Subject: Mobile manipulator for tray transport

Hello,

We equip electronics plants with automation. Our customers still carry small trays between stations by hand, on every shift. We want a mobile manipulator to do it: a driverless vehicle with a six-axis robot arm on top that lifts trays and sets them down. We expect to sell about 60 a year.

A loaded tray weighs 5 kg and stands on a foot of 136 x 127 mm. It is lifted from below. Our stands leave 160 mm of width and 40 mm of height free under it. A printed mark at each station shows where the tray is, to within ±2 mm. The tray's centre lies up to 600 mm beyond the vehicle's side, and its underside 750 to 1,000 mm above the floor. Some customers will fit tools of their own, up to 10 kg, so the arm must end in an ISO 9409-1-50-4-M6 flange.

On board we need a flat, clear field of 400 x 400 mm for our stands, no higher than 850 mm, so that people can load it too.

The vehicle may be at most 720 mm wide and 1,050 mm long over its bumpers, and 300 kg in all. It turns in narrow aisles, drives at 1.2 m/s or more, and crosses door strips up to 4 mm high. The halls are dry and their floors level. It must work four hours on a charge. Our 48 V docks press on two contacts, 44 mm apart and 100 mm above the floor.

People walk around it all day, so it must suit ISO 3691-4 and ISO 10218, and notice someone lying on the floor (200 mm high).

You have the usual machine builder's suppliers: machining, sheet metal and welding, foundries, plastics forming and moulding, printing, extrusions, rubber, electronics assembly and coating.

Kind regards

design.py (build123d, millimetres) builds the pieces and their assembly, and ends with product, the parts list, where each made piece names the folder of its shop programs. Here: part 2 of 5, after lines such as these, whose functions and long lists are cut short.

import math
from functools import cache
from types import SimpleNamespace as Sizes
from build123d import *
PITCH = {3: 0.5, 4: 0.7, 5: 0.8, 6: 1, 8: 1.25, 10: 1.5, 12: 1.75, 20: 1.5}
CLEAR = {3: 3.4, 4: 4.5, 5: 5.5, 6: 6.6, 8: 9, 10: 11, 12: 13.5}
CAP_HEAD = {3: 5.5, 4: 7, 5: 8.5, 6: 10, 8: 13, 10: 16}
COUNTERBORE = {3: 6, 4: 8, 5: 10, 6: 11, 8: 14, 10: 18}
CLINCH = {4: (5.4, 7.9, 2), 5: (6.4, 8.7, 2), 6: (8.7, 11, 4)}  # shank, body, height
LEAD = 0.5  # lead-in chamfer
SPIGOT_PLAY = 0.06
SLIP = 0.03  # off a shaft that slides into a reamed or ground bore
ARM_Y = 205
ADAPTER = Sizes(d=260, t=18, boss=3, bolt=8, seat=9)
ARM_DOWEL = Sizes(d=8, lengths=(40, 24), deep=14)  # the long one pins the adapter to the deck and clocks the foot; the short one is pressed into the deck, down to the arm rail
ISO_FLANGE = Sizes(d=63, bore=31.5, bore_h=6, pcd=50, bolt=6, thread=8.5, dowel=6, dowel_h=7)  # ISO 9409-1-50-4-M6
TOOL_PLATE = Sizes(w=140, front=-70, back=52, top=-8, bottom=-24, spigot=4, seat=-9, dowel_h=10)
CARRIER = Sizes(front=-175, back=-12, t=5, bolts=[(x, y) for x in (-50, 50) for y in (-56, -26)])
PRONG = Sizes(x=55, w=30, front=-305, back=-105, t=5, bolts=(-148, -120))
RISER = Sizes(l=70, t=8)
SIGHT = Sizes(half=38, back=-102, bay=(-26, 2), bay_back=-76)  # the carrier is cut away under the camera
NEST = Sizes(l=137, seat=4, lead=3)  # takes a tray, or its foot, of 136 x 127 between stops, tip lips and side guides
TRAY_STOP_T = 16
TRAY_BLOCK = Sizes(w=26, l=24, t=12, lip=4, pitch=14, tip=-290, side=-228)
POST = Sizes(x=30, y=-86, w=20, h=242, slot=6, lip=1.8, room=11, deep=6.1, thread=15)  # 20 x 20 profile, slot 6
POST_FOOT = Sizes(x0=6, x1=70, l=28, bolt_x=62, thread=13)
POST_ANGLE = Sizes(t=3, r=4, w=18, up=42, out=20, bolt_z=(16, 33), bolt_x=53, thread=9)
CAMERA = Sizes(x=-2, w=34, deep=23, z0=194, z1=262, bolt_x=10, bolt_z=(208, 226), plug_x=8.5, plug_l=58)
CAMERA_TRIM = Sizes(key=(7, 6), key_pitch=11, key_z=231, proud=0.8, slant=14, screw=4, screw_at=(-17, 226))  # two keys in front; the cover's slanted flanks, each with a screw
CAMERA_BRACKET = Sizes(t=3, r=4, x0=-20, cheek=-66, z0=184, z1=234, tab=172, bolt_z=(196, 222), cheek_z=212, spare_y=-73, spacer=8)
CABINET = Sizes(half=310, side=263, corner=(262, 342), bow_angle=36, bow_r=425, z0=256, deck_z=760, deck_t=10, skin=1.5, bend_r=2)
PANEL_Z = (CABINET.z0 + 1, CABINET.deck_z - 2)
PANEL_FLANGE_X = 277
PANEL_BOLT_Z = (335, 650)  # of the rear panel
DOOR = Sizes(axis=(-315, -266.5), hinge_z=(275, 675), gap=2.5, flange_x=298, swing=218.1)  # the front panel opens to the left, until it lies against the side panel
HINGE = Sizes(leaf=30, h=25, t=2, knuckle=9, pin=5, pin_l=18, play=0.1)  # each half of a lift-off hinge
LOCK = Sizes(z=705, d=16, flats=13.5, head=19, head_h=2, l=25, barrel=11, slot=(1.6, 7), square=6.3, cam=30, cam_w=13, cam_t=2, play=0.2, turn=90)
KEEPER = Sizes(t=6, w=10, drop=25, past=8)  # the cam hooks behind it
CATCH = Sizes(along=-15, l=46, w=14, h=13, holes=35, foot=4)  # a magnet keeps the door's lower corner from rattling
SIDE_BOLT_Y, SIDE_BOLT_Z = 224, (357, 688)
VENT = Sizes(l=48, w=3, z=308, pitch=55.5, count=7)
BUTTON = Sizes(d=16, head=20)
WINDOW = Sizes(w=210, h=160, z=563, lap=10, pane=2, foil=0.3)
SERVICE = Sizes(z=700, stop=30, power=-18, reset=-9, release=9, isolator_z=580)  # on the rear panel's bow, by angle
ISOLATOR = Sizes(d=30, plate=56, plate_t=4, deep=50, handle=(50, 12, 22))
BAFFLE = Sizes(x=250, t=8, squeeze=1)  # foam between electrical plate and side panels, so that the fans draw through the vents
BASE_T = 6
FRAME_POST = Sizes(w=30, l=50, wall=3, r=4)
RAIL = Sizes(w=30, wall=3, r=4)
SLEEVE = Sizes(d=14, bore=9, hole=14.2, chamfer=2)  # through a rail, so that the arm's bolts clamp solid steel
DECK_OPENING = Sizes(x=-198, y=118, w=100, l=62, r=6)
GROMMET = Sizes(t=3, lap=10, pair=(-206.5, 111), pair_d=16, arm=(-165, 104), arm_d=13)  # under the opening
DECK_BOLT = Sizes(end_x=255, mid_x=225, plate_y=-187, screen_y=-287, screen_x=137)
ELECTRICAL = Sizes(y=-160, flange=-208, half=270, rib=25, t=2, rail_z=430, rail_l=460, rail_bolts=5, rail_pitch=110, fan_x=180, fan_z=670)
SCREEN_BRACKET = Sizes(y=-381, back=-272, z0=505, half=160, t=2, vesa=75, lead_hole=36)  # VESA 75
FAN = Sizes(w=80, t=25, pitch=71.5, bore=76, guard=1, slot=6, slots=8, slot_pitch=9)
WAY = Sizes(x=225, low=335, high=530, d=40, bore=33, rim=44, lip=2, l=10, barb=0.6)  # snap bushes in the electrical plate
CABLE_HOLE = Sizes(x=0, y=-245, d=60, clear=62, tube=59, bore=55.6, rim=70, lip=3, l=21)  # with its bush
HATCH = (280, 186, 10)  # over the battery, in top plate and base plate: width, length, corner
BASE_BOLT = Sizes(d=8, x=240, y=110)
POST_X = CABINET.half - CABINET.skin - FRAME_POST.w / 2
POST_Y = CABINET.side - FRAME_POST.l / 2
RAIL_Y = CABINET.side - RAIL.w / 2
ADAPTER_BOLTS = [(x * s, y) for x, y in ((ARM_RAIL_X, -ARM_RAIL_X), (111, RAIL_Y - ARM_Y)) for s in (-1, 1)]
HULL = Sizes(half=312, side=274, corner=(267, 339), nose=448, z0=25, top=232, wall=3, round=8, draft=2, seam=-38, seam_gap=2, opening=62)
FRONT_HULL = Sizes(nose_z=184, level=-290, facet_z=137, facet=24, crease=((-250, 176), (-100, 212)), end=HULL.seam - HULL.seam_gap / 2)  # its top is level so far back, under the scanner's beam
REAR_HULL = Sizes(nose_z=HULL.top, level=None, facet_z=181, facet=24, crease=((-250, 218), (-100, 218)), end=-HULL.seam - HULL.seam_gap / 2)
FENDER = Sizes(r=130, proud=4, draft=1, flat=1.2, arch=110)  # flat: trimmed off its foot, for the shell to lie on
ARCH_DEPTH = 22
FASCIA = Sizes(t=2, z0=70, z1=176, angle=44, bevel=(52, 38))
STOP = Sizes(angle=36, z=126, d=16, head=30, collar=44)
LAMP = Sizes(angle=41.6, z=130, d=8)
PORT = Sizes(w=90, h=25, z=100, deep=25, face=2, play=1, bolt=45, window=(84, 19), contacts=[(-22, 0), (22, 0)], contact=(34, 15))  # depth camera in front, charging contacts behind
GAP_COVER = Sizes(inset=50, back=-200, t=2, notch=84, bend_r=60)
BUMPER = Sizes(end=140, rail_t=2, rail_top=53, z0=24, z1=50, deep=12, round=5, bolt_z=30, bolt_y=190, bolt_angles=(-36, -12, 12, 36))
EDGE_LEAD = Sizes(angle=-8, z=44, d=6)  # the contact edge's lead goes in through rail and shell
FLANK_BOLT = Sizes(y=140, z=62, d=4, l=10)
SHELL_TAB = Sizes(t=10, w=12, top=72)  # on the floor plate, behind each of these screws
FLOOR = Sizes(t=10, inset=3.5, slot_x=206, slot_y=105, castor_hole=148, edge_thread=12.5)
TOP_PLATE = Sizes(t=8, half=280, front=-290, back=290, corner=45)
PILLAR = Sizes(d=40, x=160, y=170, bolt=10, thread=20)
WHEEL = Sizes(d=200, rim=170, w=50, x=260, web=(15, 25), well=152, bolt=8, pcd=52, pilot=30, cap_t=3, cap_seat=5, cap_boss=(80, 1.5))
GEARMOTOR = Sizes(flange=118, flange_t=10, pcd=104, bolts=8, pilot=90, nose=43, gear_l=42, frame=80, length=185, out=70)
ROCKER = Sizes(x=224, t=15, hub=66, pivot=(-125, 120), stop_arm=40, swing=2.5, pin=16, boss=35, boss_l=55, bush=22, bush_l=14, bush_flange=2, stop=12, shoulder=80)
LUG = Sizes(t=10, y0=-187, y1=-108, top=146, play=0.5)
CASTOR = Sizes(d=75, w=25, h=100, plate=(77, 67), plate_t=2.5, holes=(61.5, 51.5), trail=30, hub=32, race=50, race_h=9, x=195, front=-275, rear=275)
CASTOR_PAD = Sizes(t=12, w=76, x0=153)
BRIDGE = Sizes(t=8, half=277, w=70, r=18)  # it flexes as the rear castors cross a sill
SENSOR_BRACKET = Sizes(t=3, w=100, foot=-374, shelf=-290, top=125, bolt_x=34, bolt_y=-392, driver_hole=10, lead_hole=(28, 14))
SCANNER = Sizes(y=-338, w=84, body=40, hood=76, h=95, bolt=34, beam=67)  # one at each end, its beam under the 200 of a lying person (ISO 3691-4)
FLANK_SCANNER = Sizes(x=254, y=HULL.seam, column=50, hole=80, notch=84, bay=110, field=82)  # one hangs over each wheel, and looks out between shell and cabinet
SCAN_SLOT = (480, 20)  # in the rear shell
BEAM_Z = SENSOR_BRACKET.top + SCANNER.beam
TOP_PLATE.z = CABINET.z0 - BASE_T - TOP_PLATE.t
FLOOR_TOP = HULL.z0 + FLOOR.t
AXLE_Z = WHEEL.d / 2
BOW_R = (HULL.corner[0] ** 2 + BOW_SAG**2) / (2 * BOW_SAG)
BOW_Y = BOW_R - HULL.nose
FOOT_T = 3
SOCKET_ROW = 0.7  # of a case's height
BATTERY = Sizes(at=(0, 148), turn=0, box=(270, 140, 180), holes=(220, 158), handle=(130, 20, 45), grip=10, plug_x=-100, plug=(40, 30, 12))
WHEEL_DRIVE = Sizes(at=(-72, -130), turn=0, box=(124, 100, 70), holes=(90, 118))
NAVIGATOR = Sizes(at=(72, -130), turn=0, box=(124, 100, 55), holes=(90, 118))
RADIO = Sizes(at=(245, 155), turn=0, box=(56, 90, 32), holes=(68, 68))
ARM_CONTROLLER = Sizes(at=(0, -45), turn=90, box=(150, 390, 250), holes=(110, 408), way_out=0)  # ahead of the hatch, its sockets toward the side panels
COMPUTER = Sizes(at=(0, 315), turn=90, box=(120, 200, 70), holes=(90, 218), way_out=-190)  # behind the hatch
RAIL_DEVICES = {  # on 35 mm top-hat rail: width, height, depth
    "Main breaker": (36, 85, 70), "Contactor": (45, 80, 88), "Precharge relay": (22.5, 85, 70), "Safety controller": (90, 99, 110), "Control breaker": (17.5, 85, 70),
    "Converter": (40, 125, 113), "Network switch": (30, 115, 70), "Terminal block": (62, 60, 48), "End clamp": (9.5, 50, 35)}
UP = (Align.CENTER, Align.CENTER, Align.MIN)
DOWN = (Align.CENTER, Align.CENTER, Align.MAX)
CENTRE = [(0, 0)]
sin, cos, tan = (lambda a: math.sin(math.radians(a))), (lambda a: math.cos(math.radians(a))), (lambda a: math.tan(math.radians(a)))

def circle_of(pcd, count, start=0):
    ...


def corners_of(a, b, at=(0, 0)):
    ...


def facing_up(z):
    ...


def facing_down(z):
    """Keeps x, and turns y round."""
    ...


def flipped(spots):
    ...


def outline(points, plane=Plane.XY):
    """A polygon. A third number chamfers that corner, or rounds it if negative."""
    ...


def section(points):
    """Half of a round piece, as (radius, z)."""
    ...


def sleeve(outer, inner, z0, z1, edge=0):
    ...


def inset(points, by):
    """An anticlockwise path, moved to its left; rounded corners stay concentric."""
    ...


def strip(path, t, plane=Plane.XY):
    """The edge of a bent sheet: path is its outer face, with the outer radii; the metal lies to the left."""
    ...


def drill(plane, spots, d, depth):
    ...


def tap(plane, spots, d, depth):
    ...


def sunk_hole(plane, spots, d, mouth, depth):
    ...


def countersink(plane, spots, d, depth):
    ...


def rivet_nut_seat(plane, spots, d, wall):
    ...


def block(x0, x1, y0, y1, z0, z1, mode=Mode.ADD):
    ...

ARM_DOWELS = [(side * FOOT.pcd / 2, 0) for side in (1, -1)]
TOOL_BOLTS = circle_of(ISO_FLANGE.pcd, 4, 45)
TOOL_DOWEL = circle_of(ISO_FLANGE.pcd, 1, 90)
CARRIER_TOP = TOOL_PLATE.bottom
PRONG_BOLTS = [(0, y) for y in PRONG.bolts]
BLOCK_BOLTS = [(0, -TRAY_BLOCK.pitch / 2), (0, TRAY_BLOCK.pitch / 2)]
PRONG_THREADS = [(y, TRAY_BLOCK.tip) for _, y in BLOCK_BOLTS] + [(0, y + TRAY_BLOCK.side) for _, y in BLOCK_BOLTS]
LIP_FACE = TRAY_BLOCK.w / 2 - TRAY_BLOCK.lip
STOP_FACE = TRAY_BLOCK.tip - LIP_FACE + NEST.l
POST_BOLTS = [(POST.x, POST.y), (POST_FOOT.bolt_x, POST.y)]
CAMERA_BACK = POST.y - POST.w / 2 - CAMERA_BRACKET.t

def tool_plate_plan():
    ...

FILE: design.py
def make_tool_plate():
    p, f = TOOL_PLATE, ISO_FLANGE
    with BuildPart() as plate:
        extrude(Pos(0, 0, p.bottom) * tool_plate_plan(), p.top - p.bottom)
        revolve(section([(0, p.top), (f.d / 2, p.top), (f.d / 2, 0), ((f.bore - SPIGOT_PLAY) / 2, 0), ((f.bore - SPIGOT_PLAY) / 2, p.spigot, LEAD), (0, p.spigot)]), Axis.Z)
        drill(Plane.XY, TOOL_BOLTS, CLEAR[f.bolt], -p.bottom)
        drill(facing_down(p.bottom), TOOL_BOLTS, COUNTERBORE[f.bolt], p.seat - p.bottom)
        drill(Plane.XY, TOOL_DOWEL, f.dowel, p.dowel_h)
        drill(Plane.XY, TOOL_DOWEL, f.dowel - 0.2, p.dowel_h + 1)
        drill(facing_up(p.top), CARRIER.bolts, 5, p.top - p.bottom)
    return plate.part


def carrier_holes():
    return CARRIER.bolts + [(side * PRONG.x, y) for side in (-1, 1) for y in PRONG.bolts] + POST_BOLTS


def make_carrier():
    half, c, s = TOOL_PLATE.w / 2, CARRIER, SIGHT
    corners = [(-half, c.back), (-half, c.front), (-s.half, c.front), (-s.half, s.back), (s.bay[0], s.back), (s.bay[0], s.bay_back), (s.bay[1], s.bay_back), (s.bay[1], s.back),
               (s.half, s.back), (s.half, c.front), (half, c.front), (half, c.back)]
    with BuildPart() as carrier:
        with BuildSketch():
            add(outline([(x, y, -4) for x, y in corners]))
            with Locations(*carrier_holes()):
                Circle(CLEAR[5] / 2, mode=Mode.SUBTRACT)
        extrude(amount=CARRIER.t)
    return carrier.part


def make_prong():
    with BuildPart() as prong:
        with BuildSketch():
            with Locations((0, (PRONG.front + PRONG.back) / 2)):
                RectangleRounded(PRONG.w, PRONG.back - PRONG.front, 3)
            with Locations(*PRONG_BOLTS):
                Circle(CLEAR[5] / 2, mode=Mode.SUBTRACT)
        extrude(amount=PRONG.t)
        drill(facing_up(PRONG.t), PRONG_THREADS, 3, PRONG.t)
    return prong.part


def make_riser():
    with BuildPart() as piece:
        block(-PRONG.w / 2, PRONG.w / 2, PRONG.back - RISER.l, PRONG.back, 0, RISER.t)
        drill(facing_up(RISER.t), PRONG_BOLTS, CLEAR[5], RISER.t)
    return piece.part


def seat_and_wall(start, face, end, high, plane):
    """The tray lies on the low part; the wall has a lead-in."""
    return outline([(start, 0), (end, 0), (end, high), (face, high, NEST.lead), (face, NEST.seat), (start, NEST.seat)], plane)


def make_tray_stop():
    with BuildPart() as piece:
        extrude(seat_and_wall(PRONG.back - RISER.l, STOP_FACE, PRONG.back, TRAY_STOP_T, Plane.YZ), PRONG.w / 2, both=True)
        drill(facing_up(TRAY_STOP_T), PRONG_BOLTS, 5, TRAY_STOP_T)
    return piece.part


def make_tray_block():
    """Its wall is at +x: turned forward it is a tip lip, turned outward a side guide."""
    b = TRAY_BLOCK
    with BuildPart() as piece:
        extrude(seat_and_wall(-b.w / 2, LIP_FACE, b.w / 2, b.t, Plane.XZ), b.l / 2, both=True)
        countersink(facing_up(NEST.seat), BLOCK_BOLTS, 3, NEST.seat)
    return piece.part


def post_profile():
    """Outline of the 20 x 20 profile, slot by slot."""
    h, s, lip, room, floor = POST.w / 2, POST.slot / 2, POST.w / 2 - POST.lip, POST.room / 2, POST.w / 2 - POST.deep
    side = [(h, -h + 1), (h, -s), (lip, -s), (lip, -room), (lip - 1.5, -room), (floor, -2.7), (floor, 2.7), (lip - 1.5, room), (lip, room), (lip, s), (h, s), (h, h - 1)]
    return [(round(x * cos(a) - y * sin(a), 3), round(x * sin(a) + y * cos(a), 3)) for a in (0, 90, 180, 270) for x, y in side]


def make_post():
    with BuildPart() as post:
        extrude(outline(post_profile()), POST.h)
        drill(facing_up(POST.h), CENTRE, 5 - PITCH[5], POST.h)
        drill(facing_down(0), CENTRE, 5, POST.thread)
    return post.part


def make_post_foot():
    with BuildPart() as foot:
        block(POST_FOOT.x0, POST_FOOT.x1, POST.y - POST_FOOT.l / 2, POST.y + POST_FOOT.l / 2, CARRIER_TOP, 0)
        drill(Plane.XY, POST_BOLTS[:1], CLEAR[5], -CARRIER_TOP)
        tap(facing_down(CARRIER_TOP), flipped(POST_BOLTS[1:]), 5, POST_FOOT.thread)
        tap(Plane.XY, [(POST_ANGLE.bolt_x, POST.y)], 4, POST_ANGLE.thread)
    return foot.part


def post_angle_path():
    x = POST.x + POST.w / 2
    return [(x, POST_ANGLE.up), (x, 0, -POST_ANGLE.r - POST_ANGLE.t), (x + POST_ANGLE.out, 0)]


def make_post_angle():
    a, x = POST_ANGLE, POST.x + POST.w / 2
    with BuildPart() as angle:
        extrude(strip(post_angle_path(), a.t, Plane.XZ), a.w / 2, both=True)
        drill(facing_up(a.t), [(a.bolt_x, 0)], CLEAR[4], a.t)
        drill(Plane.YZ.offset(x + a.t), [(0, z) for z in a.bolt_z], CLEAR[4], a.t)
    return angle.part


def camera_bracket_path():
    b = CAMERA_BRACKET
    x = POST.x + POST.w / 2 + b.t + b.r
    return [(b.x0, CAMERA_BACK), (x, CAMERA_BACK, -b.r - b.t), (x, b.cheek)]


CAMERA_BOLTS = [(CAMERA.x + side * CAMERA.bolt_x, z) for side in (-1, 1) for z in CAMERA.bolt_z]
CABLE_TIE_HOLES = [(CAMERA.x + side * CAMERA.bolt_x, CAMERA_BRACKET.tab + 8) for side in (-1, 1)]
CHEEK = Plane.YZ.offset(POST.x + POST.w / 2 + CAMERA_BRACKET.r + CAMERA_BRACKET.t)
CHEEK_HOLES = [(y, CAMERA_BRACKET.cheek_z) for y in (POST.y, CAMERA_BRACKET.spare_y)]  # into the post's flank, and a spare one behind it


def make_camera_bracket():
    b, front = CAMERA_BRACKET, Plane.XZ.offset(-CAMERA_BACK)
    with BuildPart() as bracket:
        extrude(strip(camera_bracket_path(), b.t, facing_up(b.z0)), b.z1 - b.z0)
        extrude(outline([(b.x0, b.tab, -3), (POST.x - POST.w / 2, b.tab, -3), (POST.x - POST.w / 2, b.z0), (b.x0, b.z0)], front), -b.t)
        drill(front, [(POST.x, z) for z in b.bolt_z], CLEAR[4], b.t)
        drill(front, CAMERA_BOLTS, CLEAR[3], b.t)
        drill(front, CABLE_TIE_HOLES, 6, b.t)
        drill(CHEEK, CHEEK_HOLES, CLEAR[4], b.t)
    return bracket.part


def make_cheek_spacer():
    b = CAMERA_BRACKET
    with BuildPart() as spacer:
        Cylinder(b.spacer / 2, b.r, align=UP)
        drill(facing_up(b.r), CENTRE, CLEAR[4], b.r)
    return spacer.part


def camera_plan():
    c = CAMERA
    return outline([(x, y, -3) for x, y in corners_of(c.w, c.deep, (0, -c.deep / 2))], facing_up(c.z0))


def make_camera_body():
    c, trim = CAMERA, CAMERA_TRIM
    with BuildPart() as body:
        extrude(camera_plan(), c.z1 - c.z0)
        with Locations((0, -c.deep / 2, c.z0)):
            Cylinder(9, 3, align=DOWN)  # lens
        with BuildSketch(Plane.XZ.offset(c.deep)), Locations((0, trim.key_z)), GridLocations(trim.key_pitch, 0, 2, 1):
            RectangleRounded(*trim.key, 1)
        extrude(amount=trim.proud)
        drill(Plane.XZ.offset(6), [(x - c.x, z) for x, z in CAMERA_BOLTS], 3, 6)
        drill(facing_up(c.z1), [(side * c.plug_x, -c.deep / 2) for side in (-1, 1)], 12, 8)
    return body.part


def make_camera_cover():
    c, trim, top = CAMERA, CAMERA_TRIM, CAMERA.z1 - 16
    with BuildPart() as cover:
        block(-c.w / 2 - 1, c.w / 2 + 1, -c.deep - 1, -4, c.z0 + 11, top)
        fillet(cover.edges().filter_by(Axis.Z).group_by(Axis.Y)[0], 4)
        extrude(outline([(4 - c.deep, top), (-4, top), (-4, top - trim.slant)], Plane.YZ), c.w, both=True, mode=Mode.SUBTRACT)
        with BuildSketch(Plane.YZ), Locations(trim.screw_at):
            Circle(trim.screw / 2)
        extrude(amount=c.w / 2 + 1 + trim.proud, both=True)
        extrude(camera_plan(), c.z1, mode=Mode.SUBTRACT)
        block(-12, 12, -c.deep - 1, -c.deep, c.z0 + 21, c.z1 - 25, Mode.SUBTRACT)  # keys and lamps
    return cover.part


def make_camera_plug():
    with BuildPart() as plug:
        revolve(section([(0, -7), (6, -7), (6, 0), (6.5, 0), (6.5, 12), (7.25, 12, LEAD), (7.25, 22, LEAD), (6.5, 22), (6.5, 48), (5, CAMERA.plug_l), (0, CAMERA.plug_l)]), Axis.Z)
    return plug.part


def make_slot_nut():
    with BuildPart() as nut:
        extrude(outline([(-2.8, 1), (-2.8, 0), (-5, 0), (-5, -1.2), (-2.5, -3.6), (2.5, -3.6), (5, -1.2), (5, 0), (2.8, 0), (2.8, 1)], Plane.XZ), 6, both=True)
        drill(facing_up(1), CENTRE, 4, 4.6)
    return nut.part


# ---- Cabinet
def bow_path(by=0):
    """The front of the cabinet in plan, from the left side to the right, moved in by so much."""
    c, (x, y), r = CABINET, CABINET.corner, CABINET.bend_r + CABINET.skin
    path = [(-c.half - 3, -c.side, -r), (-x, -y, -r), (0, -y - x * tan(c.bow_angle), -c.bow_r), (x, -y, -r), (c.half + 3, -c.side, -r)]
    return inset(path, by) if by else path


def cabinet_plan(by):
    """Bowed ends and straight sides."""
    front = bow_path(by)
    (x0, y0, _), (x1, y1, _) = front[:2]
    half = CABINET.half - by
    side = y0 + (y1 - y0) * (-half - x0) / (x1 - x0)
    front = [(-half, side, -3), *[(x, y, min(r, -3)) for x, y, r in front[1:4]], (half, side, -3)]
    return outline(front + [(-x, -y, r) for x, y, r in front])


def end_panel_path(front):
    """The door's left flange stands off its post by the hinges' leaves, and its right one is short, to pass the keeper."""
    (x0, y0, r), (x1, y1, _), *rest = bow_path()
    gap = DOOR.gap if front else 0
    return [(-PANEL_FLANGE_X, y0 - gap), (x0 + gap * (x1 - x0) / (y0 - y1), y0 - gap, r), (x1, y1, r), *rest, (DOOR.flange_x if front else PANEL_FLANGE_X, y0)]


def bevel_plane(side):
    """The outer face of a bevelled corner: x across it, y up."""
    a, b = Vector(side * (CABINET.half + 3), -CABINET.side), Vector(side * CABINET.corner[0], -CABINET.corner[1])
    along = (a - b).normalized() * side
    return Plane((a + b) / 2 - along * side * 2, along, Vector(along.Y, -along.X))


BOW_CENTRE = bow_path()[2][1] + CABINET.bow_r / cos(CABINET.bow_angle)


def arc_strip(centre_y, r, t, angle, plane=Plane.XY):
    """The edge of a rolled sheet that faces -y, with outer radius r."""
    with BuildSketch(plane) as sketch:
        with BuildLine():
            outer, inner = CenterArc((0, centre_y), r, 270 - angle, 2 * angle), CenterArc((0, centre_y), r - t, 270 - angle, 2 * angle)
            Line(outer @ 0, inner @ 0)
            Line(outer @ 1, inner @ 1)
        make_face()
    return sketch.sketch


def window_angle(more=0):
    return math.degrees(math.asin((WINDOW.w / 2 + more) / CABINET.bow_r))


def service_plane(angle, z):
    """On the bow of an end panel, facing out."""
    return Plane((CABINET.bow_r * sin(angle), BOW_CENTRE - CABINET.bow_r * cos(angle), z), (cos(angle), sin(angle), 0), (sin(angle), -cos(angle), 0))


SERVICE_FITTINGS = [(["Stop button", "Stop button head"], side * SERVICE.stop, SERVICE.z, STOP.d) for side in (-1, 1)] + [  # pieces, angle, height, thread
    (["Power button"], SERVICE.power, SERVICE.z, BUTTON.d), (["Reset button"], SERVICE.reset, SERVICE.z, BUTTON.d), (["Service socket"], 0, SERVICE.z, BUTTON.d),
    (["Release button"], SERVICE.release, SERVICE.z, BUTTON.d), (["Isolator"], 0, SERVICE.isolator_z, ISOLATOR.d)]


PANEL_BOLTS = [(side * POST_X, z) for side in (-1, 1) for z in PANEL_BOLT_Z]
LOCK_PLANE = Plane(bevel_plane(1).location * Pos(0, LOCK.z))
CATCH_FRAME = bevel_plane(1).location * Pos(CATCH.along, CABINET.z0, -CABINET.skin - CATCH.w / 2) * Rot(-90, 0, 0)
CATCH_BOLTS = [tuple((CATCH_FRAME * Pos(side * CATCH.holes / 2, 0)).position)[:2] for side in (-1, 1)]


def lock_section(play=0):
    """Two flats keep the lock from turning in the door."""
    with BuildSketch() as sketch:
        Circle((LOCK.d + play) / 2)
        Rectangle(LOCK.flats + play, 2 * LOCK.d, mode=Mode.INTERSECT)
    return sketch.sketch


def end_panel(front):
    z0, z1, t = *PANEL_Z, CABINET.skin
    with BuildPart() as panel:
        extrude(strip(end_panel_path(front), t, facing_up(z0)), z1 - z0)
        for side in (-1, 1):
            with BuildSketch(bevel_plane(side)):
                with Locations(*[(0, VENT.z + k * VENT.pitch) for k in range(VENT.count)]):
                    SlotOverall(VENT.l, VENT.w)
            extrude(amount=-t, mode=Mode.SUBTRACT)
        if front:
            extrude(LOCK_PLANE.location * lock_section(0.2), -t, mode=Mode.SUBTRACT)
            extrude(arc_strip(BOW_CENTRE, CABINET.bow_r + 1, t + 2, window_angle(), facing_up(WINDOW.z)), WINDOW.h / 2, both=True, mode=Mode.SUBTRACT)
        else:
            drill(Plane.XZ.offset(CABINET.side + t), PANEL_BOLTS, CLINCH[5][0], t)
            for _, angle, z, d in SERVICE_FITTINGS:
                drill(service_plane(angle, z).offset(1), CENTRE, d + 0.2, t + 2)
    return panel.part


def make_front_panel():
    return end_panel(True)


def make_rear_panel():
    return end_panel(False)


def make_hinge_half(pin):
    """The half with the pin is welded to the post, and the other, over it, to the door."""
    h, face = HINGE, -CABINET.side - DOOR.axis[1] if pin else -CABINET.side - DOOR.gap - DOOR.axis[1] + HINGE.t
    with BuildPart() as half:
        Cylinder(h.knuckle / 2, h.h, align=UP)
        block(0, h.leaf, face - h.t, face, 0, h.h)
        if pin:
            revolve(section([(0, h.h), (h.pin / 2, h.h), (h.pin / 2, h.h + h.pin_l, 1), (0, h.h + h.pin_l)]), Axis.Z)
        else:
            drill(facing_down(0), CENTRE, h.pin + h.play, h.pin_l + 1)
    return half.part


def make_lock_body():
    k = LOCK
    with BuildPart() as body:
        extrude(lock_section(), -k.l)
        revolve(section([(0, 0), (k.head / 2, 0), (k.head / 2, k.head_h, 1), (0, k.head_h)]), Axis.Z)
        drill(facing_up(k.head_h), CENTRE, k.barrel + k.play, k.head_h + k.l)
    return body.part


LOCK_SEAT = facing_down(-LOCK.l - LOCK.play - LOCK.cam_t)


def make_lock_barrel():
    k = LOCK
    with BuildPart() as barrel:
        with Locations(LOCK_SEAT):
            Box(k.square, k.square, k.cam_t, align=DOWN)
        with Locations((0, 0, k.head_h)):
            Cylinder(k.barrel / 2, k.head_h + k.l + k.play, align=DOWN)
            Box(*k.slot, k.l / 2, align=DOWN, mode=Mode.SUBTRACT)
        drill(LOCK_SEAT, CENTRE, 4, 8)
    return barrel.part


def make_lock_cam():
    """It hangs down when it is locked."""
    k = LOCK
    with BuildPart() as cam:
        with BuildSketch(facing_up(-k.l - k.play)):
            with Locations((0, (k.cam_w / 2 - k.cam) / 2)):
                SlotOverall(k.cam + k.cam_w / 2, k.cam_w, rotation=90)
            Rectangle(k.square + SLIP, k.square + SLIP, mode=Mode.SUBTRACT)
        extrude(amount=-k.cam_t)
    return cam.part


def make_keeper():
    """A finger from the right front post, along the bevel, just ahead of the cam."""
    along = LOCK_PLANE.x_dir
    tips = [LOCK_PLANE.from_local_coords((-KEEPER.past, 0, -deep)) for deep in (LOCK.l, LOCK.l - KEEPER.w)]
    roots = [tip + along * (-CABINET.side - tip.Y) / along.Y for tip in tips]
    with BuildPart() as keeper:
        extrude(outline([(p.X, p.Y, -2) for p in tips] + [(p.X, p.Y) for p in roots[::-1]]), KEEPER.t)
    return keeper.part


def make_door_catch():
    c = CATCH
    with BuildPart() as catch:
        Box(c.l, c.w, c.foot, align=UP)
        Box(c.holes - 2 * CAP_HEAD[3], c.w, c.h, align=UP)
        drill(facing_up(c.foot), [(side * c.holes / 2, 0) for side in (-1, 1)], CLEAR[3], c.foot)
    return catch.part


def make_screen_pane():
    with BuildPart() as pane:
        extrude(arc_strip(BOW_CENTRE, CABINET.bow_r - CABINET.skin, WINDOW.pane, window_angle(WINDOW.lap), facing_up(WINDOW.z)), WINDOW.h / 2 + WINDOW.lap, both=True)
    return pane.part


FOIL_R = CABINET.bow_r - CABINET.skin - WINDOW.pane


def make_touch_foil():
    with BuildPart() as foil:
        extrude(arc_strip(BOW_CENTRE, FOIL_R, WINDOW.foil, window_angle(), facing_up(WINDOW.z)), WINDOW.h / 2, both=True)
    return foil.part


def make_air_baffle():
    """Its x is the vehicle's, and its y the height; notched round the side rail."""
    b, c = BAFFLE, CABINET
    edge, rail, under = c.half - c.skin + b.squeeze, POST_X - RAIL.w / 2, c.deck_z - RAIL.w
    with BuildPart() as baffle:
        extrude(outline([(b.x, c.z0), (edge, c.z0), (edge, under), (rail, under), (rail, c.deck_z), (b.x, c.deck_z)]), b.t)
    return baffle.part


SIDE_BOLTS = [(side * SIDE_BOLT_Y, z) for side in (-1, 1) for z in SIDE_BOLT_Z]


def make_side_panel():
    with BuildPart() as panel:
        with BuildSketch():
            with Locations((0, sum(PANEL_Z) / 2)):
                RectangleRounded(2 * CABINET.side - 3, PANEL_Z[1] - PANEL_Z[0], 2)
            with Locations(*SIDE_BOLTS):
                Circle(CLEAR[5] / 2, mode=Mode.SUBTRACT)
        extrude(amount=CABINET.skin)
    return panel.part


FRAME_DECK_BOLTS = corners_of(2 * DECK_BOLT.end_x, 2 * RAIL_Y) + [(-DECK_BOLT.mid_x, 0), (DECK_BOLT.mid_x, 0)]
PLATE_DECK_BOLTS = [(side * DECK_BOLT.mid_x, DECK_BOLT.plate_y) for side in (-1, 1)]
SCREEN_DECK_BOLTS = [(k * DECK_BOLT.screen_x, DECK_BOLT.screen_y) for k in (-1, 0, 1)]
DECK_BOLTS = FRAME_DECK_BOLTS + PLATE_DECK_BOLTS + SCREEN_DECK_BOLTS
ARM_BOLTS = [(x, y + ARM_Y) for x, y in ADAPTER_BOLTS]
DECK_DOWELS = [(x, y + ARM_Y) for x, y in ARM_DOWELS]


def make_deck():
    o, t = DECK_OPENING, CABINET.deck_t
    with BuildPart() as deck:
        with BuildSketch():
            add(cabinet_plan(-1))
            with Locations((o.x, o.y)):
                RectangleRounded(o.w, o.l, o.r, mode=Mode.SUBTRACT)
        extrude(amount=t)
        countersink(facing_up(t), DECK_BOLTS, 6, t)
        drill(facing_up(t), ARM_BOLTS, CLEAR[ADAPTER.bolt], t)
        drill(facing_up(t), DECK_DOWELS, ARM_DOWEL.d, t)
    return deck.part


def make_deck_grommet():
    o, g = DECK_OPENING, GROMMET
    with BuildPart() as grommet:
        with BuildSketch():
            with Locations((o.x, o.y)):
                RectangleRounded(o.w + 2 * g.lap, o.l + 2 * g.lap, o.r)
        extrude(amount=g.t)
        drill(facing_up(g.t), [g.pair], g.pair_d, g.t)
        drill(facing_up(g.t), [g.arm], g.arm_d, g.t)
    return grommet.part


def feet_of(unit):
    return corners_of(*(unit.holes[::-1] if unit.turn else unit.holes), unit.at)


def unit_frame(unit, z):
    return Location((*unit.at, z), (0, 0, unit.turn))


BASE_BOLTS = corners_of(2 * BASE_BOLT.x, 2 * BASE_BOLT.y)
FLANK_SCANNERS = [(side * FLANK_SCANNER.x, FLANK_SCANNER.y) for side in (-1, 1)]
FLANK_COLUMNS = [spot for at in FLANK_SCANNERS for spot in corners_of(2 * SCANNER.bolt, 2 * SCANNER.bolt, at)]
BASE_THREADS = feet_of(ARM_CONTROLLER) + feet_of(COMPUTER) + PLATE_DECK_BOLTS + FLANK_COLUMNS


def make_base_plate():
    with BuildPart() as plate:
        with BuildSketch():
            add(cabinet_plan(CABINET.skin))
            with Locations((CABLE_HOLE.x, CABLE_HOLE.y)):
                Circle(CABLE_HOLE.d / 2, mode=Mode.SUBTRACT)
            with Locations(BATTERY.at):
                RectangleRounded(*HATCH, mode=Mode.SUBTRACT)
            with Locations(*BASE_BOLTS):
                Circle(CLEAR[BASE_BOLT.d] / 2, mode=Mode.SUBTRACT)
            with Locations(*FLANK_SCANNERS):
                Circle(FLANK_SCANNER.hole / 2, mode=Mode.SUBTRACT)
        extrude(amount=BASE_T)
        drill(facing_up(BASE_T), BASE_THREADS, 5, BASE_T)
        drill(facing_up(BASE_T), CATCH_BOLTS, 3, BASE_T)
    return plate.part

def box_section(w, h, wall, r, plane=Plane.XY):
    with BuildSketch(plane) as sketch:
        RectangleRounded(w, h, r)
        RectangleRounded(w - 2 * wall, h - 2 * wall, r - wall, mode=Mode.SUBTRACT)
    return sketch.sketch


FRAME_POST.h = CABINET.deck_z - CABINET.z0
POST_FLANKS = [(Plane((side * FRAME_POST.w / 2, 0, 0), (0, side, 0), (side, 0, 0)), [(side * (SIDE_BOLT_Y - POST_Y), z - CABINET.z0) for z in SIDE_BOLT_Z]) for side in (-1, 1)]
POST_BACK, POST_HOLES = Plane.XZ.offset(FRAME_POST.l / 2), [(0, z - CABINET.z0) for z in PANEL_BOLT_Z]


def make_frame_post():
    """Seats in both flanks, so that one post serves all four corners; the rear panel's screws pass right through it."""
    p = FRAME_POST
    with BuildPart() as post:
        extrude(box_section(p.w, p.l, p.wall, p.r), p.h)
        for plane, spots in POST_FLANKS:
            rivet_nut_seat(plane, spots, 5, p.wall)
        drill(POST_BACK, POST_HOLES, CLEAR[5], p.l)
    return post.part


# Rails of square tube along x: length, rivet nuts in the top wall, sleeves right through, vents from below
CROSS_RAIL = Sizes(l=2 * POST_X - FRAME_POST.w, nuts=[side * x for x in (DECK_BOLT.mid_x, DECK_BOLT.end_x) for side in (-1, 1)], bolts=[x for x, _ in ADAPTER_BOLTS[2:]], vents=[])
SIDE_RAIL = Sizes(l=2 * POST_Y - FRAME_POST.l, nuts=[], bolts=[], vents=[0])
ARM_RAIL = Sizes(l=RAIL_Y - RAIL.w, nuts=[], bolts=[ARM_BOLTS[0][1] - RAIL_Y / 2], vents=[])


def make_rail(rail):
    top, bottom = facing_up(RAIL.w / 2), facing_down(-RAIL.w / 2)
    with BuildPart() as tube:
        extrude(box_section(RAIL.w, RAIL.w, RAIL.wall, RAIL.r, Plane.YZ), rail.l / 2, both=True)
        for x in rail.nuts:
            rivet_nut_seat(top, [(x, 0)], 6, RAIL.wall)
        for x in rail.bolts:
            for face in (top, bottom):
                sunk_hole(face, [(x, 0)], SLEEVE.hole, SLEEVE.hole + 2 * SLEEVE.chamfer, RAIL.wall)  # for a weld that is dressed flush
        for x in rail.vents:
            drill(bottom, [(x, 0)], 5, RAIL.wall)
    return tube.part


def make_rail_sleeve():
    with BuildPart() as tube:
        revolve(sleeve(SLEEVE.d, SLEEVE.bore, -RAIL.w / 2, RAIL.w / 2), Axis.Z)
    return tube.part


def electrical_plate_path():
    e = ELECTRICAL
    return [(e.flange, CABINET.z0), (e.y, CABINET.z0, -2 * e.t), (e.y, CABINET.deck_z, -2 * e.t), (e.flange, CABINET.deck_z)]


def electrical_rib_path():
    """Its upright edges are folded too, or it would flap under the rail's load."""
    e = ELECTRICAL
    return [(e.half, e.y - e.rib), (e.half, e.y, -2 * e.t), (-e.half, e.y, -2 * e.t), (-e.half, e.y - e.rib)]


ELECTRICAL.flat, ELECTRICAL.rib_z = ELECTRICAL.half - 2.5 * ELECTRICAL.t, (CABINET.z0 + 2.5 * ELECTRICAL.t, CABINET.deck_z - 2.5 * ELECTRICAL.t)  # the corners are notched
FANS = [(side * ELECTRICAL.fan_x, ELECTRICAL.fan_z) for side in (-1, 1)]
FAN_BOLTS = [spot for fan in FANS for spot in corners_of(FAN.pitch, FAN.pitch, fan)]
RAIL_BOLTS = [((k - (ELECTRICAL.rail_bolts - 1) / 2) * ELECTRICAL.rail_pitch, ELECTRICAL.rail_z) for k in range(ELECTRICAL.rail_bolts)]
ELECTRICAL_FRONT = Plane.XZ.offset(ELECTRICAL.t - ELECTRICAL.y)
ELECTRICAL_WAYS = [(side * WAY.x, z) for side in (-1, 1) for z in (WAY.low, WAY.high)]


def fan_grille(plane, spots):
    """Upright slots, too narrow for a finger."""
    with BuildSketch(plane) as grille:
        for x in [(k - (FAN.slots - 1) / 2) * FAN.slot_pitch for k in range(FAN.slots)]:
            with Locations(*[(u + x, v) for u, v in spots]):
                SlotOverall(round(2 * math.sqrt((FAN.bore / 2) ** 2 - x**2)) - 2, FAN.slot, rotation=90)
    return grille.sketch


def make_electrical_plate():
    e = ELECTRICAL
    with BuildPart() as plate:
        extrude(strip(electrical_plate_path(), e.t, Plane.YZ), e.flat, both=True)
        extrude(strip(electrical_rib_path(), e.t, facing_up(e.rib_z[0])), e.rib_z[1] - e.rib_z[0])
        extrude(fan_grille(ELECTRICAL_FRONT, FANS), -e.t, mode=Mode.SUBTRACT)
        drill(ELECTRICAL_FRONT, FAN_BOLTS + RAIL_BOLTS, CLINCH[4][0], e.t)
        drill(ELECTRICAL_FRONT, ELECTRICAL_WAYS, WAY.d, e.t)
        drill(facing_up(CABINET.deck_z), PLATE_DECK_BOLTS, CLINCH[6][0], e.t)
        drill(facing_up(CABINET.z0 + e.t), PLATE_DECK_BOLTS, CLEAR[5], e.t)
    return plate.part


def screen_bracket_path():
    b = SCREEN_BRACKET
    return [(b.back, CABINET.deck_z), (b.y, CABINET.deck_z, -2 * b.t), (b.y, b.z0)]


VESA_BOLTS = corners_of(SCREEN_BRACKET.vesa, SCREEN_BRACKET.vesa, (0, WINDOW.z))


def make_screen_bracket():
    b = SCREEN_BRACKET
    with BuildPart() as bracket:
        extrude(strip(screen_bracket_path(), b.t, Plane.YZ), b.half, both=True)
        drill(Plane.XZ.offset(-b.y), VESA_BOLTS, CLEAR[4], b.t)
        drill(Plane.XZ.offset(-b.y), [(0, WINDOW.z)], b.lead_hole, b.t)
        drill(facing_up(CABINET.deck_z), SCREEN_DECK_BOLTS, CLINCH[6][0], b.t)
    return bracket.part


# ---- Bought units of the cabinet and the vehicle
def make_monitor():
    with BuildPart() as monitor:
        Box(240, 175, 28, align=UP)
        fillet(monitor.edges().filter_by(Axis.Z), 5)
        with Locations((0, 0, 28)):
            Box(WINDOW.w, WINDOW.h, 1, align=DOWN, mode=Mode.SUBTRACT)
        drill(facing_down(0), corners_of(SCREEN_BRACKET.vesa, SCREEN_BRACKET.vesa), 4, 8)
    return monitor.part


def make_boxed_unit(unit, ribs=0):
    """A case on a foot plate, with a row of sockets in its front and its back, and cooling ribs on its top."""
    w, l, h = unit.box
    with BuildPart() as case:
        Box(w, l, h, align=UP)
        fillet(case.edges().filter_by(Axis.Z), 4)
        Box(unit.holes[0] + 18, unit.holes[1] + 14, FOOT_T, align=UP)
        drill(facing_up(FOOT_T), corners_of(*unit.holes), CLEAR[5], FOOT_T)
        with Locations((0, 0, SOCKET_ROW * h)), GridLocations(w / 8, l, 7, 2):
            Box(13, 3, 13, mode=Mode.SUBTRACT)
        if ribs:
            with Locations((0, 0, h)), GridLocations(w / (ribs + 1), 0, ribs, 1):
                Box(w / (ribs + 1) / 2, l, 8, align=DOWN, mode=Mode.SUBTRACT)
    return case.part


def make_battery():
    b, top = BATTERY, BATTERY.box[2]
    with BuildPart() as battery:
        add(make_boxed_unit(b))
        with Locations((0, 0, top)):
            Box(*b.handle, align=UP)
            Box(b.handle[0] - 2 * b.grip, b.handle[1], b.handle[2] - b.grip, align=UP, mode=Mode.SUBTRACT)
        fillet(battery.edges().filter_by(Axis.Y).group_by(Axis.Z)[-1], b.grip)
        with Locations((b.plug_x, 0, top)):
            Box(*b.plug, align=UP)
    return battery.part


def make_top_hat_rail():
    """35 x 7.5, EN 60715."""
    half = [(13.5, 0), (13.5, 6.5), (17.5, 6.5), (17.5, 7.5), (12.5, 7.5), (12.5, 1)]
    with BuildPart() as rail:
        extrude(outline(half + [(-y, z) for y, z in half[::-1]], Plane.YZ), ELECTRICAL.rail_l / 2, both=True)
        drill(facing_up(1), [(x, 0) for x, _ in RAIL_BOLTS], CLEAR[4], 1)
    return rail.part


def make_rail_device(name):
    w, h, deep = RAIL_DEVICES[name]
    claw = [(17, 4), (17, 6.5), (17.5, 6.5), (17.5, 7.5)]
    half = [*claw[::-1], (h / 2, 4), (h / 2, 0.7 * deep), (h / 2 - 14, 0.7 * deep), (h / 2 - 14, deep)]
    with BuildPart() as device:
        extrude(outline(half + [(-y, z) for y, z in half[::-1]], Plane.YZ), w / 2, both=True)
    return device.part


def make_fan():
    with BuildPart() as fan:
        with BuildSketch():
            RectangleRounded(FAN.w, FAN.w, 4)
            Circle(FAN.bore / 2, mode=Mode.SUBTRACT)
            Circle(16)
            with GridLocations(FAN.pitch, FAN.pitch, 2, 2):
                Circle(CLEAR[4] / 2, mode=Mode.SUBTRACT)
        extrude(amount=FAN.t)
        with Locations((0, 0, 1.5)), PolarLocations(27, 4, 45):
            Box(25, 3, 3)
        with Locations((0, 0, FAN.t / 2 + 1)), PolarLocations(25, 7):
            Box(21, 20, 1.2, rotation=(40, 0, 0))
    return fan.part


def make_finger_guard():
    with BuildPart() as guard:
        with BuildSketch():
            RectangleRounded(FAN.w, FAN.w, 4)
            add(fan_grille(Plane.XY, CENTRE), mode=Mode.SUBTRACT)
            with GridLocations(FAN.pitch, FAN.pitch, 2, 2):
                Circle(CLEAR[4] / 2, mode=Mode.SUBTRACT)
        extrude(amount=FAN.guard)
    return guard.part


def make_snap_bush():
    w, hole, t = WAY, WAY.d / 2, ELECTRICAL.t
    with BuildPart() as bush:
        revolve(section([(w.bore / 2, w.lip, -1), (w.bore / 2, 0), (hole - 1.4, 0), (hole - 1.4, -w.l), (hole - 0.3, -w.l), (hole + w.barb, -t), (hole, -t), (hole, 0), (w.rim / 2, 0), (w.rim / 2, w.lip, -1)]), Axis.Z)
        with Locations((0, 0, -w.l)), PolarLocations(hole, 8):
            Box(6, 1.5, w.l - 0.5, align=UP, mode=Mode.SUBTRACT)
    return bush.part


def make_cable_bush():
    c = CABLE_HOLE
    with BuildPart() as bush:
        revolve(section([(c.bore / 2, -c.l), (c.tube / 2, -c.l, LEAD), (c.tube / 2, 0), (c.rim / 2, 0), (c.rim / 2, c.lip, -2), (c.bore / 2, c.lip, -1)]), Axis.Z)
        with PolarLocations(c.tube / 2, 12):
            Box(c.d - c.tube, 1, c.l - 2, align=DOWN)  # ribs that crush in the hole
    return bush.part


def make_button_body(d, collar, collar_h, deep):
    with BuildPart() as body:
        revolve(section([(0, -deep), (d / 2 - 1, -deep), (d / 2 - 1, -14), (d / 2, -14), (d / 2, 0), (collar / 2, 0), (collar / 2, collar_h, collar_h / 3), (0, collar_h)]), Axis.Z)
    return body.part


def make_isolator():
    i = ISOLATOR
    with BuildPart() as isolator:
        add(make_button_body(i.d, i.plate, i.plate_t, i.deep))
        with Locations((0, 0, i.plate_t)):
            Box(*i.handle, align=UP)
        drill(Plane((0, -i.handle[1] / 2, i.plate_t + i.handle[2] / 2), z_dir=(0, -1, 0)), CENTRE, 7, i.handle[1])  # for a padlock
    return isolator.part


def make_button_nut(d):
    with BuildPart() as nut:
        with BuildSketch():
            RegularPolygon(d / 2 + 2, 6, major_radius=False)
            Circle(d / 2, mode=Mode.SUBTRACT)
        extrude(amount=-4)
    return nut.part


def make_stop_head():
    with BuildPart() as head:
        revolve(section([(0, 1.5), (9, 1.5), (9, 6), (STOP.head / 2, 6, -1), (STOP.head / 2, 16, -5), (0, 16)]), Axis.Z)
    return head.part


# ---- Vehicle
def hull_plan(by, z=HULL.z0):
    """The shell's outline at height z, moved in by so much: the front half, from the left side to the right."""
    by += (z - HULL.z0) * tan(HULL.draft)
    (x, y), angle = HULL.corner, math.degrees(math.asin(HULL.corner[0] / BOW_R)) - 2
    touch = (BOW_R * sin(angle), BOW_Y - BOW_R * cos(angle))
    slope = (y - HULL.side) / (HULL.half - x)
    corner_x = (touch[1] - touch[0] * tan(angle) + y + slope * x) / (slope - tan(angle))  # where the bow's tangent meets the bevel
    corner_y = touch[1] + (corner_x - touch[0]) * tan(angle)
    r = HULL.round
    path = [(-HULL.half, 0), (-HULL.half, -HULL.side, -r), (-corner_x, corner_y, -r), (0, BOW_Y - BOW_R / cos(angle), -BOW_R), (corner_x, corner_y, -r), (HULL.half, -HULL.side, -r), (HULL.half, 0)]
    return inset(path, by)


def hull_outline(by, r):
    """The whole outline, with corners of radius r."""
    half = [(x, y, e if e < -100 else -r) for x, y, e in hull_plan(by)[1:-1]]
    return outline(half + [(-x, -y, e) for x, y, e in half])


BOW = Location((0, BOW_Y + BOW_R / cos(HULL.draft) - BOW_R, HULL.z0), (-HULL.draft, 0, 0))  # the bow is a cylinder that leans back by the draft


def bow_plane(angle, z, out=0):
    """On the shell's bow, facing out: x along it, y up."""
    r = BOW_R + out
    return Plane(BOW * Plane((r * sin(angle), -r * cos(angle), z - HULL.z0 - r * cos(angle) * tan(HULL.draft)), (cos(angle), sin(angle), 0), (sin(angle), -cos(angle), 0)).location)


EDGE_LEAD_PLANE = bow_plane(EDGE_LEAD.angle, EDGE_LEAD.z)


RAMP = math.degrees(math.atan((HULL.top - FRONT_HULL.nose_z) / (HULL.seam - FRONT_HULL.level)))  # from the level top of the nose up to the seam


def over_hull(end, by):
    """From the side, what lies over the top, moved down by so much."""
    far, high = HULL.nose + 50, 1000
    top = [(-far, end.nose_z), (end.level, end.nose_z), (far, end.nose_z + (far - end.level) * tan(RAMP))] if end.level else [(-far, end.nose_z), (far, end.nose_z)]
    return outline(inset(top, -by) + [(far, high), (-far, high)], Plane.YZ)


def hull_faces(end, side):
    """The flat faces of one side, facing out: flank, bevelled corner, its facet, and the shoulder."""
    lean, (x, y) = tan(HULL.draft), HULL.corner
    corner = Vector(side * (y - HULL.side), x - HULL.half).normalized()
    at = lambda z: Vector(side * HULL.half, -HULL.side, z) - corner * (z - HULL.z0) * lean
    a, b = (Vector(side * (HULL.half - (z - HULL.z0) * lean), along, z) for along, z in end.crease)
    return [Plane((side * HULL.half, 0, HULL.z0), z_dir=(side, 0, lean)), Plane(at(HULL.z0), z_dir=corner + Vector(0, 0, lean)),
            Plane(at(end.facet_z), z_dir=corner + Vector(0, 0, tan(end.facet))), Plane(a, z_dir=(b - a).cross(Vector(-side, 0, 0.8)) * side)]


def fender_face(side):
    return Plane((side * (HULL.half + FENDER.proud), 0, AXLE_Z), (0, 1, 0), (side, 0, 0))


def hull_body(end, wall=0):
    """One end of the vehicle as a solid with rounded edges, longer and deeper than its shell; with wall, the room in it."""
    r, low = HULL.round, HULL.z0 - 20
    with BuildPart() as core:
        with Locations(BOW * Rot(0, 0, 90)):
            Cylinder(BOW_R - r, 700)
        for face in [*hull_faces(end, -1), *hull_faces(end, 1), facing_down(low - r), Plane.XZ.offset(-70).reverse()]:
            split(bisect_by=face.offset(-r), keep=Keep.BOTTOM)
        extrude(over_hull(end, r), BOW_R, both=True, mode=Mode.SUBTRACT)
        offset(amount=r - wall, kind=Kind.ARC)
    with BuildPart() as fender:
        f = FENDER.r - r
        with BuildSketch(Plane.YZ):
            with Locations((0, AXLE_Z)):
                Circle(f)
            Polygon((-f * cos(4), AXLE_Z + f * sin(4)), (-f * cos(4) - (AXLE_Z + f * sin(4) - low) * tan(4), low), (f * cos(4) + (AXLE_Z + f * sin(4) - low) * tan(4), low), (f * cos(4), AXLE_Z + f * sin(4)), align=None)
        extrude(amount=400, both=True)
        split(bisect_by=facing_down(low + 1), keep=Keep.BOTTOM)
        for side in (-1, 1):
            split(bisect_by=Plane((side * (HULL.half + FENDER.proud + FENDER.flat), 0, HULL.z0), z_dir=(side, 0, tan(FENDER.draft))).offset(-r), keep=Keep.BOTTOM)
        offset(amount=r - wall, kind=Kind.ARC)
    return core.part + fender.part


PORT_PLANE = Plane.XZ.offset(HULL.nose + 10)


def bumper_bolt_planes():
    z = BUMPER.bolt_z
    sides = [Plane((side * HULL.half, -BUMPER.bolt_y, z), (0, side, 0), (side, 0, 0)) for side in (-1, 1)]
    return sides + [Plane((BOW_R * sin(a), BOW_Y - BOW_R * cos(a), z), (cos(a), sin(a), 0), (sin(a), -cos(a), 0)) for a in BUMPER.bolt_angles]


def flank_bolt_plane(side):
    lean = tan(HULL.draft)
    return Plane((side * (HULL.half - (FLANK_BOLT.z - HULL.z0) * lean), -FLANK_BOLT.y, FLANK_BOLT.z), (0, side, 0), (side, 0, lean))


def scanner_notches(end):
    """Half of each lies in this shell."""
    return FLANK_SCANNERS if end is FRONT_HULL else flipped(FLANK_SCANNERS)


def fascia_holes():
    """Angle on the bow, height and diameter."""
    return [(side * angle, z, d + 0.2) for side in (-1, 1) for angle, z, d in ((STOP.angle, STOP.z, STOP.d), (LAMP.angle, LAMP.z, LAMP.d))]


def port_outline(plane):
    with BuildSketch(plane) as sketch:
        with Locations((0, PORT.z)):
            SlotOverall(PORT.w + 2 * PORT.play, PORT.h + 2 * PORT.play)
    return sketch.sketch


def shell(end):
    with BuildPart() as skin:
        add(hull_body(end))
        add(hull_body(end, HULL.wall), mode=Mode.SUBTRACT)
        split(bisect_by=facing_up(HULL.z0), keep=Keep.TOP)
        split(bisect_by=Plane.XZ.offset(-end.end), keep=Keep.TOP)
        extrude(hull_outline(HULL.opening, 20), 2 * HULL.top, mode=Mode.SUBTRACT)
        drill(facing_up(HULL.top), scanner_notches(end), FLANK_SCANNER.notch, ARCH_DEPTH)
        for side in (-1, 1):
            split(bisect_by=fender_face(side), keep=Keep.BOTTOM)
            drill(fender_face(side), CENTRE, 2 * FENDER.arch, ARCH_DEPTH)
        extrude(port_outline(PORT_PLANE), -40, mode=Mode.SUBTRACT)
        for plane in bumper_bolt_planes() + [flank_bolt_plane(side) for side in (-1, 1)]:
            drill(plane.offset(1), CENTRE, CLEAR[4], 8)
        drill(EDGE_LEAD_PLANE.offset(4), CENTRE, EDGE_LEAD.d, 10)
        if end is REAR_HULL:
            with BuildSketch(PORT_PLANE):
                with Locations((0, BEAM_Z)):
                    SlotOverall(*SCAN_SLOT)
            extrude(amount=-115, mode=Mode.SUBTRACT)
        for angle, z, d in fascia_holes() if end is FRONT_HULL else []:
            drill(bow_plane(angle, z, 1), CENTRE, d, 8)
    return skin.part


def make_front_shell():
    return shell(FRONT_HULL)


def make_rear_shell():
    return shell(REAR_HULL)


FASCIA_LIFT = BOW_R * tan(HULL.draft) + HULL.z0


def make_fascia():
    """Drawn about the bow's own axis."""
    f, lift = FASCIA, FASCIA_LIFT
    with BuildPart() as fascia:
        extrude(arc_strip(0, BOW_R + f.t, f.t, f.angle, facing_up(f.z0 - lift)), f.z1 - f.z0)
        for side in (-1, 1):
            end = Plane(BOW.inverse() * bow_plane(side * (f.angle - 4), f.z1).location)
            x, y = BOW_R * tan(4), (BOW_R - BOW_R * cos(f.angle - 4)) * -tan(HULL.draft)
            cut = [(side * (x - 2 * f.bevel[0]), y + f.bevel[1]), (side * (x + f.bevel[0]), y - 2 * f.bevel[1]), (side * (x + f.bevel[0]), y + f.bevel[1])]
            extrude(outline(cut, end), 15, both=True, mode=Mode.SUBTRACT)
        for angle, z, d in fascia_holes():
            drill(Plane(BOW.inverse() * bow_plane(angle, z, f.t + 1).location), CENTRE, d, f.t + 3)
        extrude(Pos(0, 0, -lift) * port_outline(Plane.XZ.offset(BOW_R + 10)), -30, mode=Mode.SUBTRACT)
    return fascia.part


def gap_cover_path():
    g, f = GAP_COVER, FRONT_HULL
    return [(-HULL.nose, f.nose_z), (f.level, f.nose_z, -g.bend_r), (g.back, f.nose_z + (g.back - f.level) * tan(RAMP))]


def gap_cover_plan():
    with BuildSketch() as plan:
        add(hull_outline(GAP_COVER.inset, 20))
        with Locations((0, SCANNER.y + HULL.nose / 2)):
            SlotOverall(HULL.nose + GAP_COVER.notch, GAP_COVER.notch, rotation=90, mode=Mode.SUBTRACT)
    return plan.sketch


def make_gap_cover():
    """Lies on the front shell's top."""
    with BuildPart() as cover:
        extrude(strip(gap_cover_path(), GAP_COVER.t, Plane.YZ), HULL.half, both=True)
        extrude(gap_cover_plan(), HULL.top, mode=Mode.INTERSECT)
    return cover.part


SHELL_TAB_FACE = flank_bolt_plane(1).offset(FLOOR.t * tan(HULL.draft) - FLOOR.inset)


def make_shell_tab():
    """Its x is the vehicle's, and its y the height."""
    tab, x = SHELL_TAB, HULL.half - FLOOR.inset
    with BuildPart() as piece:
        extrude(outline([(x - tab.w, FLOOR_TOP), (x, FLOOR_TOP), (x - (tab.top - FLOOR_TOP) * tan(HULL.draft), tab.top, -2), (x - tab.w, tab.top, -2)]), tab.t / 2, both=True)
        drill(shell_tab_edge(), CENTRE, FLANK_BOLT.d, tab.w + 1)
    return piece.part


def shell_tab_edge():
    return Plane((Pos(0, -FLANK_BOLT.y) * Plane.XZ.location).inverse() * SHELL_TAB_FACE.location)


def bumper_path(by):
    path = hull_plan(by)
    return [(path[0][0], -BUMPER.end), *path[1:-1], (path[-1][0], -BUMPER.end)]


def make_bumper_rail():
    b = BUMPER
    with BuildPart() as rail:
        extrude(strip(bumper_path(-b.rail_t), b.rail_t, facing_up(HULL.z0)), b.rail_top - HULL.z0)
        for plane in bumper_bolt_planes():
            drill(plane.offset(b.rail_t + 1), CENTRE, CLEAR[4], b.rail_t + 2)
        drill(EDGE_LEAD_PLANE.offset(4), CENTRE, EDGE_LEAD.d, 10)
    return rail.part


def make_bumper_edge():
    b = BUMPER
    with BuildPart() as edge:
        extrude(strip(bumper_path(-b.rail_t - b.deep), b.deep, facing_up(b.z0)), b.z1 - b.z0)
        rims = [e for e in edge.edges() if abs((e @ 0).Z - (e @ 1).Z) < 0.01 and rail_footprint().distance_to(Vector((e @ 0.5).X, (e @ 0.5).Y)) > b.deep - 1]
        fillet(rims, b.round)
        extrude(strip(bumper_path(-b.rail_t - 3), 4, facing_up(b.bolt_z)), 4.5, both=True, mode=Mode.SUBTRACT)  # groove over the screw heads
    return edge.part


@cache
def rail_footprint():
    return strip(bumper_path(-BUMPER.rail_t), 1).face()


FRONT_CASTORS = [(side * CASTOR.x, CASTOR.front) for side in (-1, 1)]
REAR_CASTORS = [(side * CASTOR.x, CASTOR.rear) for side in (-1, 1)]
PILLARS = corners_of(2 * PILLAR.x, 2 * PILLAR.y)
BRACKET_BOLTS = [(side * SENSOR_BRACKET.bolt_x, SENSOR_BRACKET.bolt_y) for side in (-1, 1)]
FLOOR_THREADS = feet_of(BATTERY) + feet_of(WHEEL_DRIVE) + feet_of(NAVIGATOR) + feet_of(RADIO) + BRACKET_BOLTS + flipped(BRACKET_BOLTS)


def floor_bolt_planes():
    """On the floor plate's edge, at both ends."""
    return [Plane(turn * plane.offset(-FLOOR.inset).location) for turn in (Rot(0, 0, 0), Rot(0, 0, 180)) for plane in bumper_bolt_planes()]


def make_floor_plate():
    f = FLOOR
    with BuildPart() as plate:
        with BuildSketch(facing_up(HULL.z0)):
            add(hull_outline(f.inset, HULL.round))
            with Locations((f.slot_x + 100, 0), (-f.slot_x - 100, 0)):
                RectangleRounded(200, 2 * f.slot_y, 10, mode=Mode.SUBTRACT)
            with Locations(*FRONT_CASTORS, *REAR_CASTORS):
                Circle(f.castor_hole / 2, mode=Mode.SUBTRACT)
        extrude(amount=f.t)
        drill(facing_up(FLOOR_TOP), FLOOR_THREADS, 5, f.t)
        for plane in floor_bolt_planes():
            tap(plane.offset(0.5), CENTRE, 4, f.edge_thread)
    return plate.part


def make_top_plate():
    """Its waist leaves the flank scanners their field."""
    p, s = TOP_PLATE, FLANK_SCANNER
    waist = (p.half - s.x) * tan(s.field)
    right = [(p.half, p.front, p.corner), (p.half, s.y - waist), (s.x, s.y), (p.half, s.y + waist), (p.half, p.back, p.corner)]
    with BuildPart() as plate:
        with BuildSketch():
            add(outline(right + [(-x, *rest) for x, *rest in right[::-1]]))
            with Locations(*FLANK_SCANNERS):
                Circle(s.bay / 2, mode=Mode.SUBTRACT)
            with Locations((CABLE_HOLE.x, CABLE_HOLE.y)):
                Circle(CABLE_HOLE.clear / 2, mode=Mode.SUBTRACT)
            with Locations(BATTERY.at):
                RectangleRounded(*HATCH, mode=Mode.SUBTRACT)
        extrude(amount=p.t)
        countersink(facing_up(p.t), PILLARS, PILLAR.bolt, p.t)
        drill(facing_up(p.t), BASE_BOLTS, BASE_BOLT.d, p.t)
    return plate.part


PILLAR.h = TOP_PLATE.z - FLOOR_TOP


def make_pillar():
    with BuildPart() as pillar:
        Cylinder(PILLAR.d / 2, PILLAR.h, align=UP)
        tap(facing_up(PILLAR.h), CENTRE, PILLAR.bolt, PILLAR.thread)
    return pillar.part


ROCKER_STOP = (ROCKER.pivot[0] - ROCKER.stop_arm, ROCKER.pivot[1])
ROCKER.stop_hole = round(ROCKER.stop + 4 * ROCKER.stop_arm * sin(ROCKER.swing / 2), 1)
GEARMOTOR_BOLTS = [(y, z + AXLE_Z) for y, z in circle_of(GEARMOTOR.pcd, GEARMOTOR.bolts, 22.5)]
PAD_TOP = CASTOR.h + CASTOR_PAD.t


def make_pivot_lug():
    """Its x is the vehicle's y, and its y the height."""
    with BuildPart() as lug:
        extrude(outline([(LUG.y0, FLOOR_TOP), (LUG.y1, FLOOR_TOP), (LUG.y1, LUG.top, -20), (LUG.y0, LUG.top, -20)]), LUG.t)
        drill(facing_up(LUG.t), [ROCKER.pivot], ROCKER.pin, LUG.t)
        drill(facing_up(LUG.t), [ROCKER_STOP], ROCKER.stop + 0.2, LUG.t)
    return lug.part


def make_rocker():
    """Its x is the vehicle's y, and its y the height."""
    nose = CASTOR.front - CASTOR_PAD.w / 2 + 8
    with BuildPart() as rocker:
        with BuildSketch():
            add(outline([(nose, PAD_TOP), (nose + CASTOR_PAD.w + 8, PAD_TOP, -20), (ROCKER_STOP[0] - 15, 88, -20), (0, 70), (0, AXLE_Z + ROCKER.hub), (ROCKER.pivot[0], 160), (nose, 145, -10)]))
            with Locations((0, AXLE_Z)):
                Circle(ROCKER.hub)
        extrude(amount=ROCKER.t)
        for spots, d in (([(0, AXLE_Z)], GEARMOTOR.pilot + 0.05), (GEARMOTOR_BOLTS, CLEAR[6]), ([ROCKER.pivot], ROCKER.boss + 0.2), ([ROCKER_STOP], ROCKER.stop_hole)):
            drill(facing_up(ROCKER.t), spots, d, ROCKER.t)
    return rocker.part


def make_pivot_boss():
    """Its bushes stand either side of the line from the castor to the drive wheel."""
    with BuildPart() as boss:
        revolve(sleeve(ROCKER.boss, ROCKER.bush, 0, ROCKER.boss_l), Axis.Z)
    return boss.part


def make_castor_pad():
    p = CASTOR_PAD
    with BuildPart() as pad:
        with BuildSketch():
            with Locations(((p.x0 + ROCKER.x + ROCKER.t + 6) / 2 - CASTOR.x, 0)):
                RectangleRounded(ROCKER.x + ROCKER.t + 6 - p.x0, p.w, 5)
        extrude(amount=p.t)
        drill(facing_up(p.t), corners_of(*CASTOR.holes), 8, p.t)
    return pad.part


def bridge_path():
    b = BRIDGE
    return [(b.half, FLOOR_TOP), (b.half, CASTOR.h + b.t, -b.r - b.t), (-b.half, CASTOR.h + b.t, -b.r - b.t), (-b.half, FLOOR_TOP)]


BRIDGE_BOLTS = [spot for x, _ in REAR_CASTORS for spot in corners_of(*CASTOR.holes, (x, 0))]


def make_castor_bridge():
    with BuildPart() as bridge:
        extrude(strip(bridge_path(), BRIDGE.t, Plane.XZ), BRIDGE.w / 2, both=True)
        drill(facing_up(CASTOR.h + BRIDGE.t), BRIDGE_BOLTS, 8, BRIDGE.t)
    return bridge.part


PORT_BACK = PORT.deep - HULL.nose
PORT_BOLTS = [(side * PORT.bolt / 2, PORT.z) for side in (-1, 1)]
SCANNER_BOLTS = corners_of(2 * SCANNER.bolt, 2 * SCANNER.bolt, (0, SCANNER.y))


def sensor_bracket_path():
    b = SENSOR_BRACKET
    return [(b.shelf, b.top), (PORT_BACK, b.top, -2 * b.t), (PORT_BACK, FLOOR_TOP, -2 * b.t), (b.foot, FLOOR_TOP)]


def make_sensor_bracket():
    b = SENSOR_BRACKET
    with BuildPart() as bracket:
        extrude(strip(sensor_bracket_path(), b.t, Plane.YZ), b.w / 2, both=True)
        drill(facing_up(FLOOR_TOP + b.t), BRACKET_BOLTS, CLEAR[5], b.t)
        drill(facing_up(b.top), BRACKET_BOLTS, b.driver_hole, b.t)
        drill(facing_up(b.top), SCANNER_BOLTS, CLINCH[5][0], b.t)
        drill(Plane.XZ.offset(-PORT_BACK), PORT_BOLTS, CLEAR[4], b.t)
        with BuildSketch(Plane.XZ.offset(-PORT_BACK)), Locations((0, PORT.z)):
            SlotOverall(*b.lead_hole)
        extrude(amount=-b.t, mode=Mode.SUBTRACT)
    return bracket.part


WHEEL_BOLTS = circle_of(WHEEL.pcd, 6)
CAP_SEAT = WHEEL.w - WHEEL.cap_t


def wheel_rim_section():
    w, r = WHEEL, (WHEEL.rim - 0.1) / 2
    pilot, well = (w.pilot + 0.04) / 2, w.well / 2
    return section([(pilot, w.web[0], LEAD), (well - 4, w.web[0], -4), (well - 4, 0, 1), (r, 0, 1), (r, w.w, LEAD), (well, w.w, LEAD), (well, CAP_SEAT), (well - 4, CAP_SEAT), (well - 4, w.web[1], -4), (pilot, w.web[1], LEAD)])


def make_wheel_rim():
    with BuildPart() as rim:
        revolve(wheel_rim_section(), Axis.Z)
        drill(facing_up(WHEEL.web[1]), WHEEL_BOLTS, CLEAR[WHEEL.bolt], WHEEL.web[1] - WHEEL.web[0])
    return rim.part


def make_hub_cap():
    w, r, (boss, proud) = WHEEL, WHEEL.well / 2 - 0.4, WHEEL.cap_boss
    with BuildPart() as cap:
        revolve(section([(CLEAR[6] / 2, w.web[0] + 6), (10, w.web[0] + 6), (10, CAP_SEAT, -3), (r, CAP_SEAT), (r, w.w, 0.8),
                         (boss / 2, w.w), (boss / 2 - 2 * proud, w.w + proud), (CLEAR[6] / 2, w.w + proud)]), Axis.Z)
        drill(facing_up(w.w + proud), CENTRE, 13, w.cap_seat + proud)
    return cap.part


def make_tyre():
    with BuildPart() as tyre:
        revolve(section([(WHEEL.rim / 2, 0), (WHEEL.d / 2, 0, -6), (WHEEL.d / 2, WHEEL.w, -6), (WHEEL.rim / 2, WHEEL.w)]), Axis.Z)
    return tyre.part
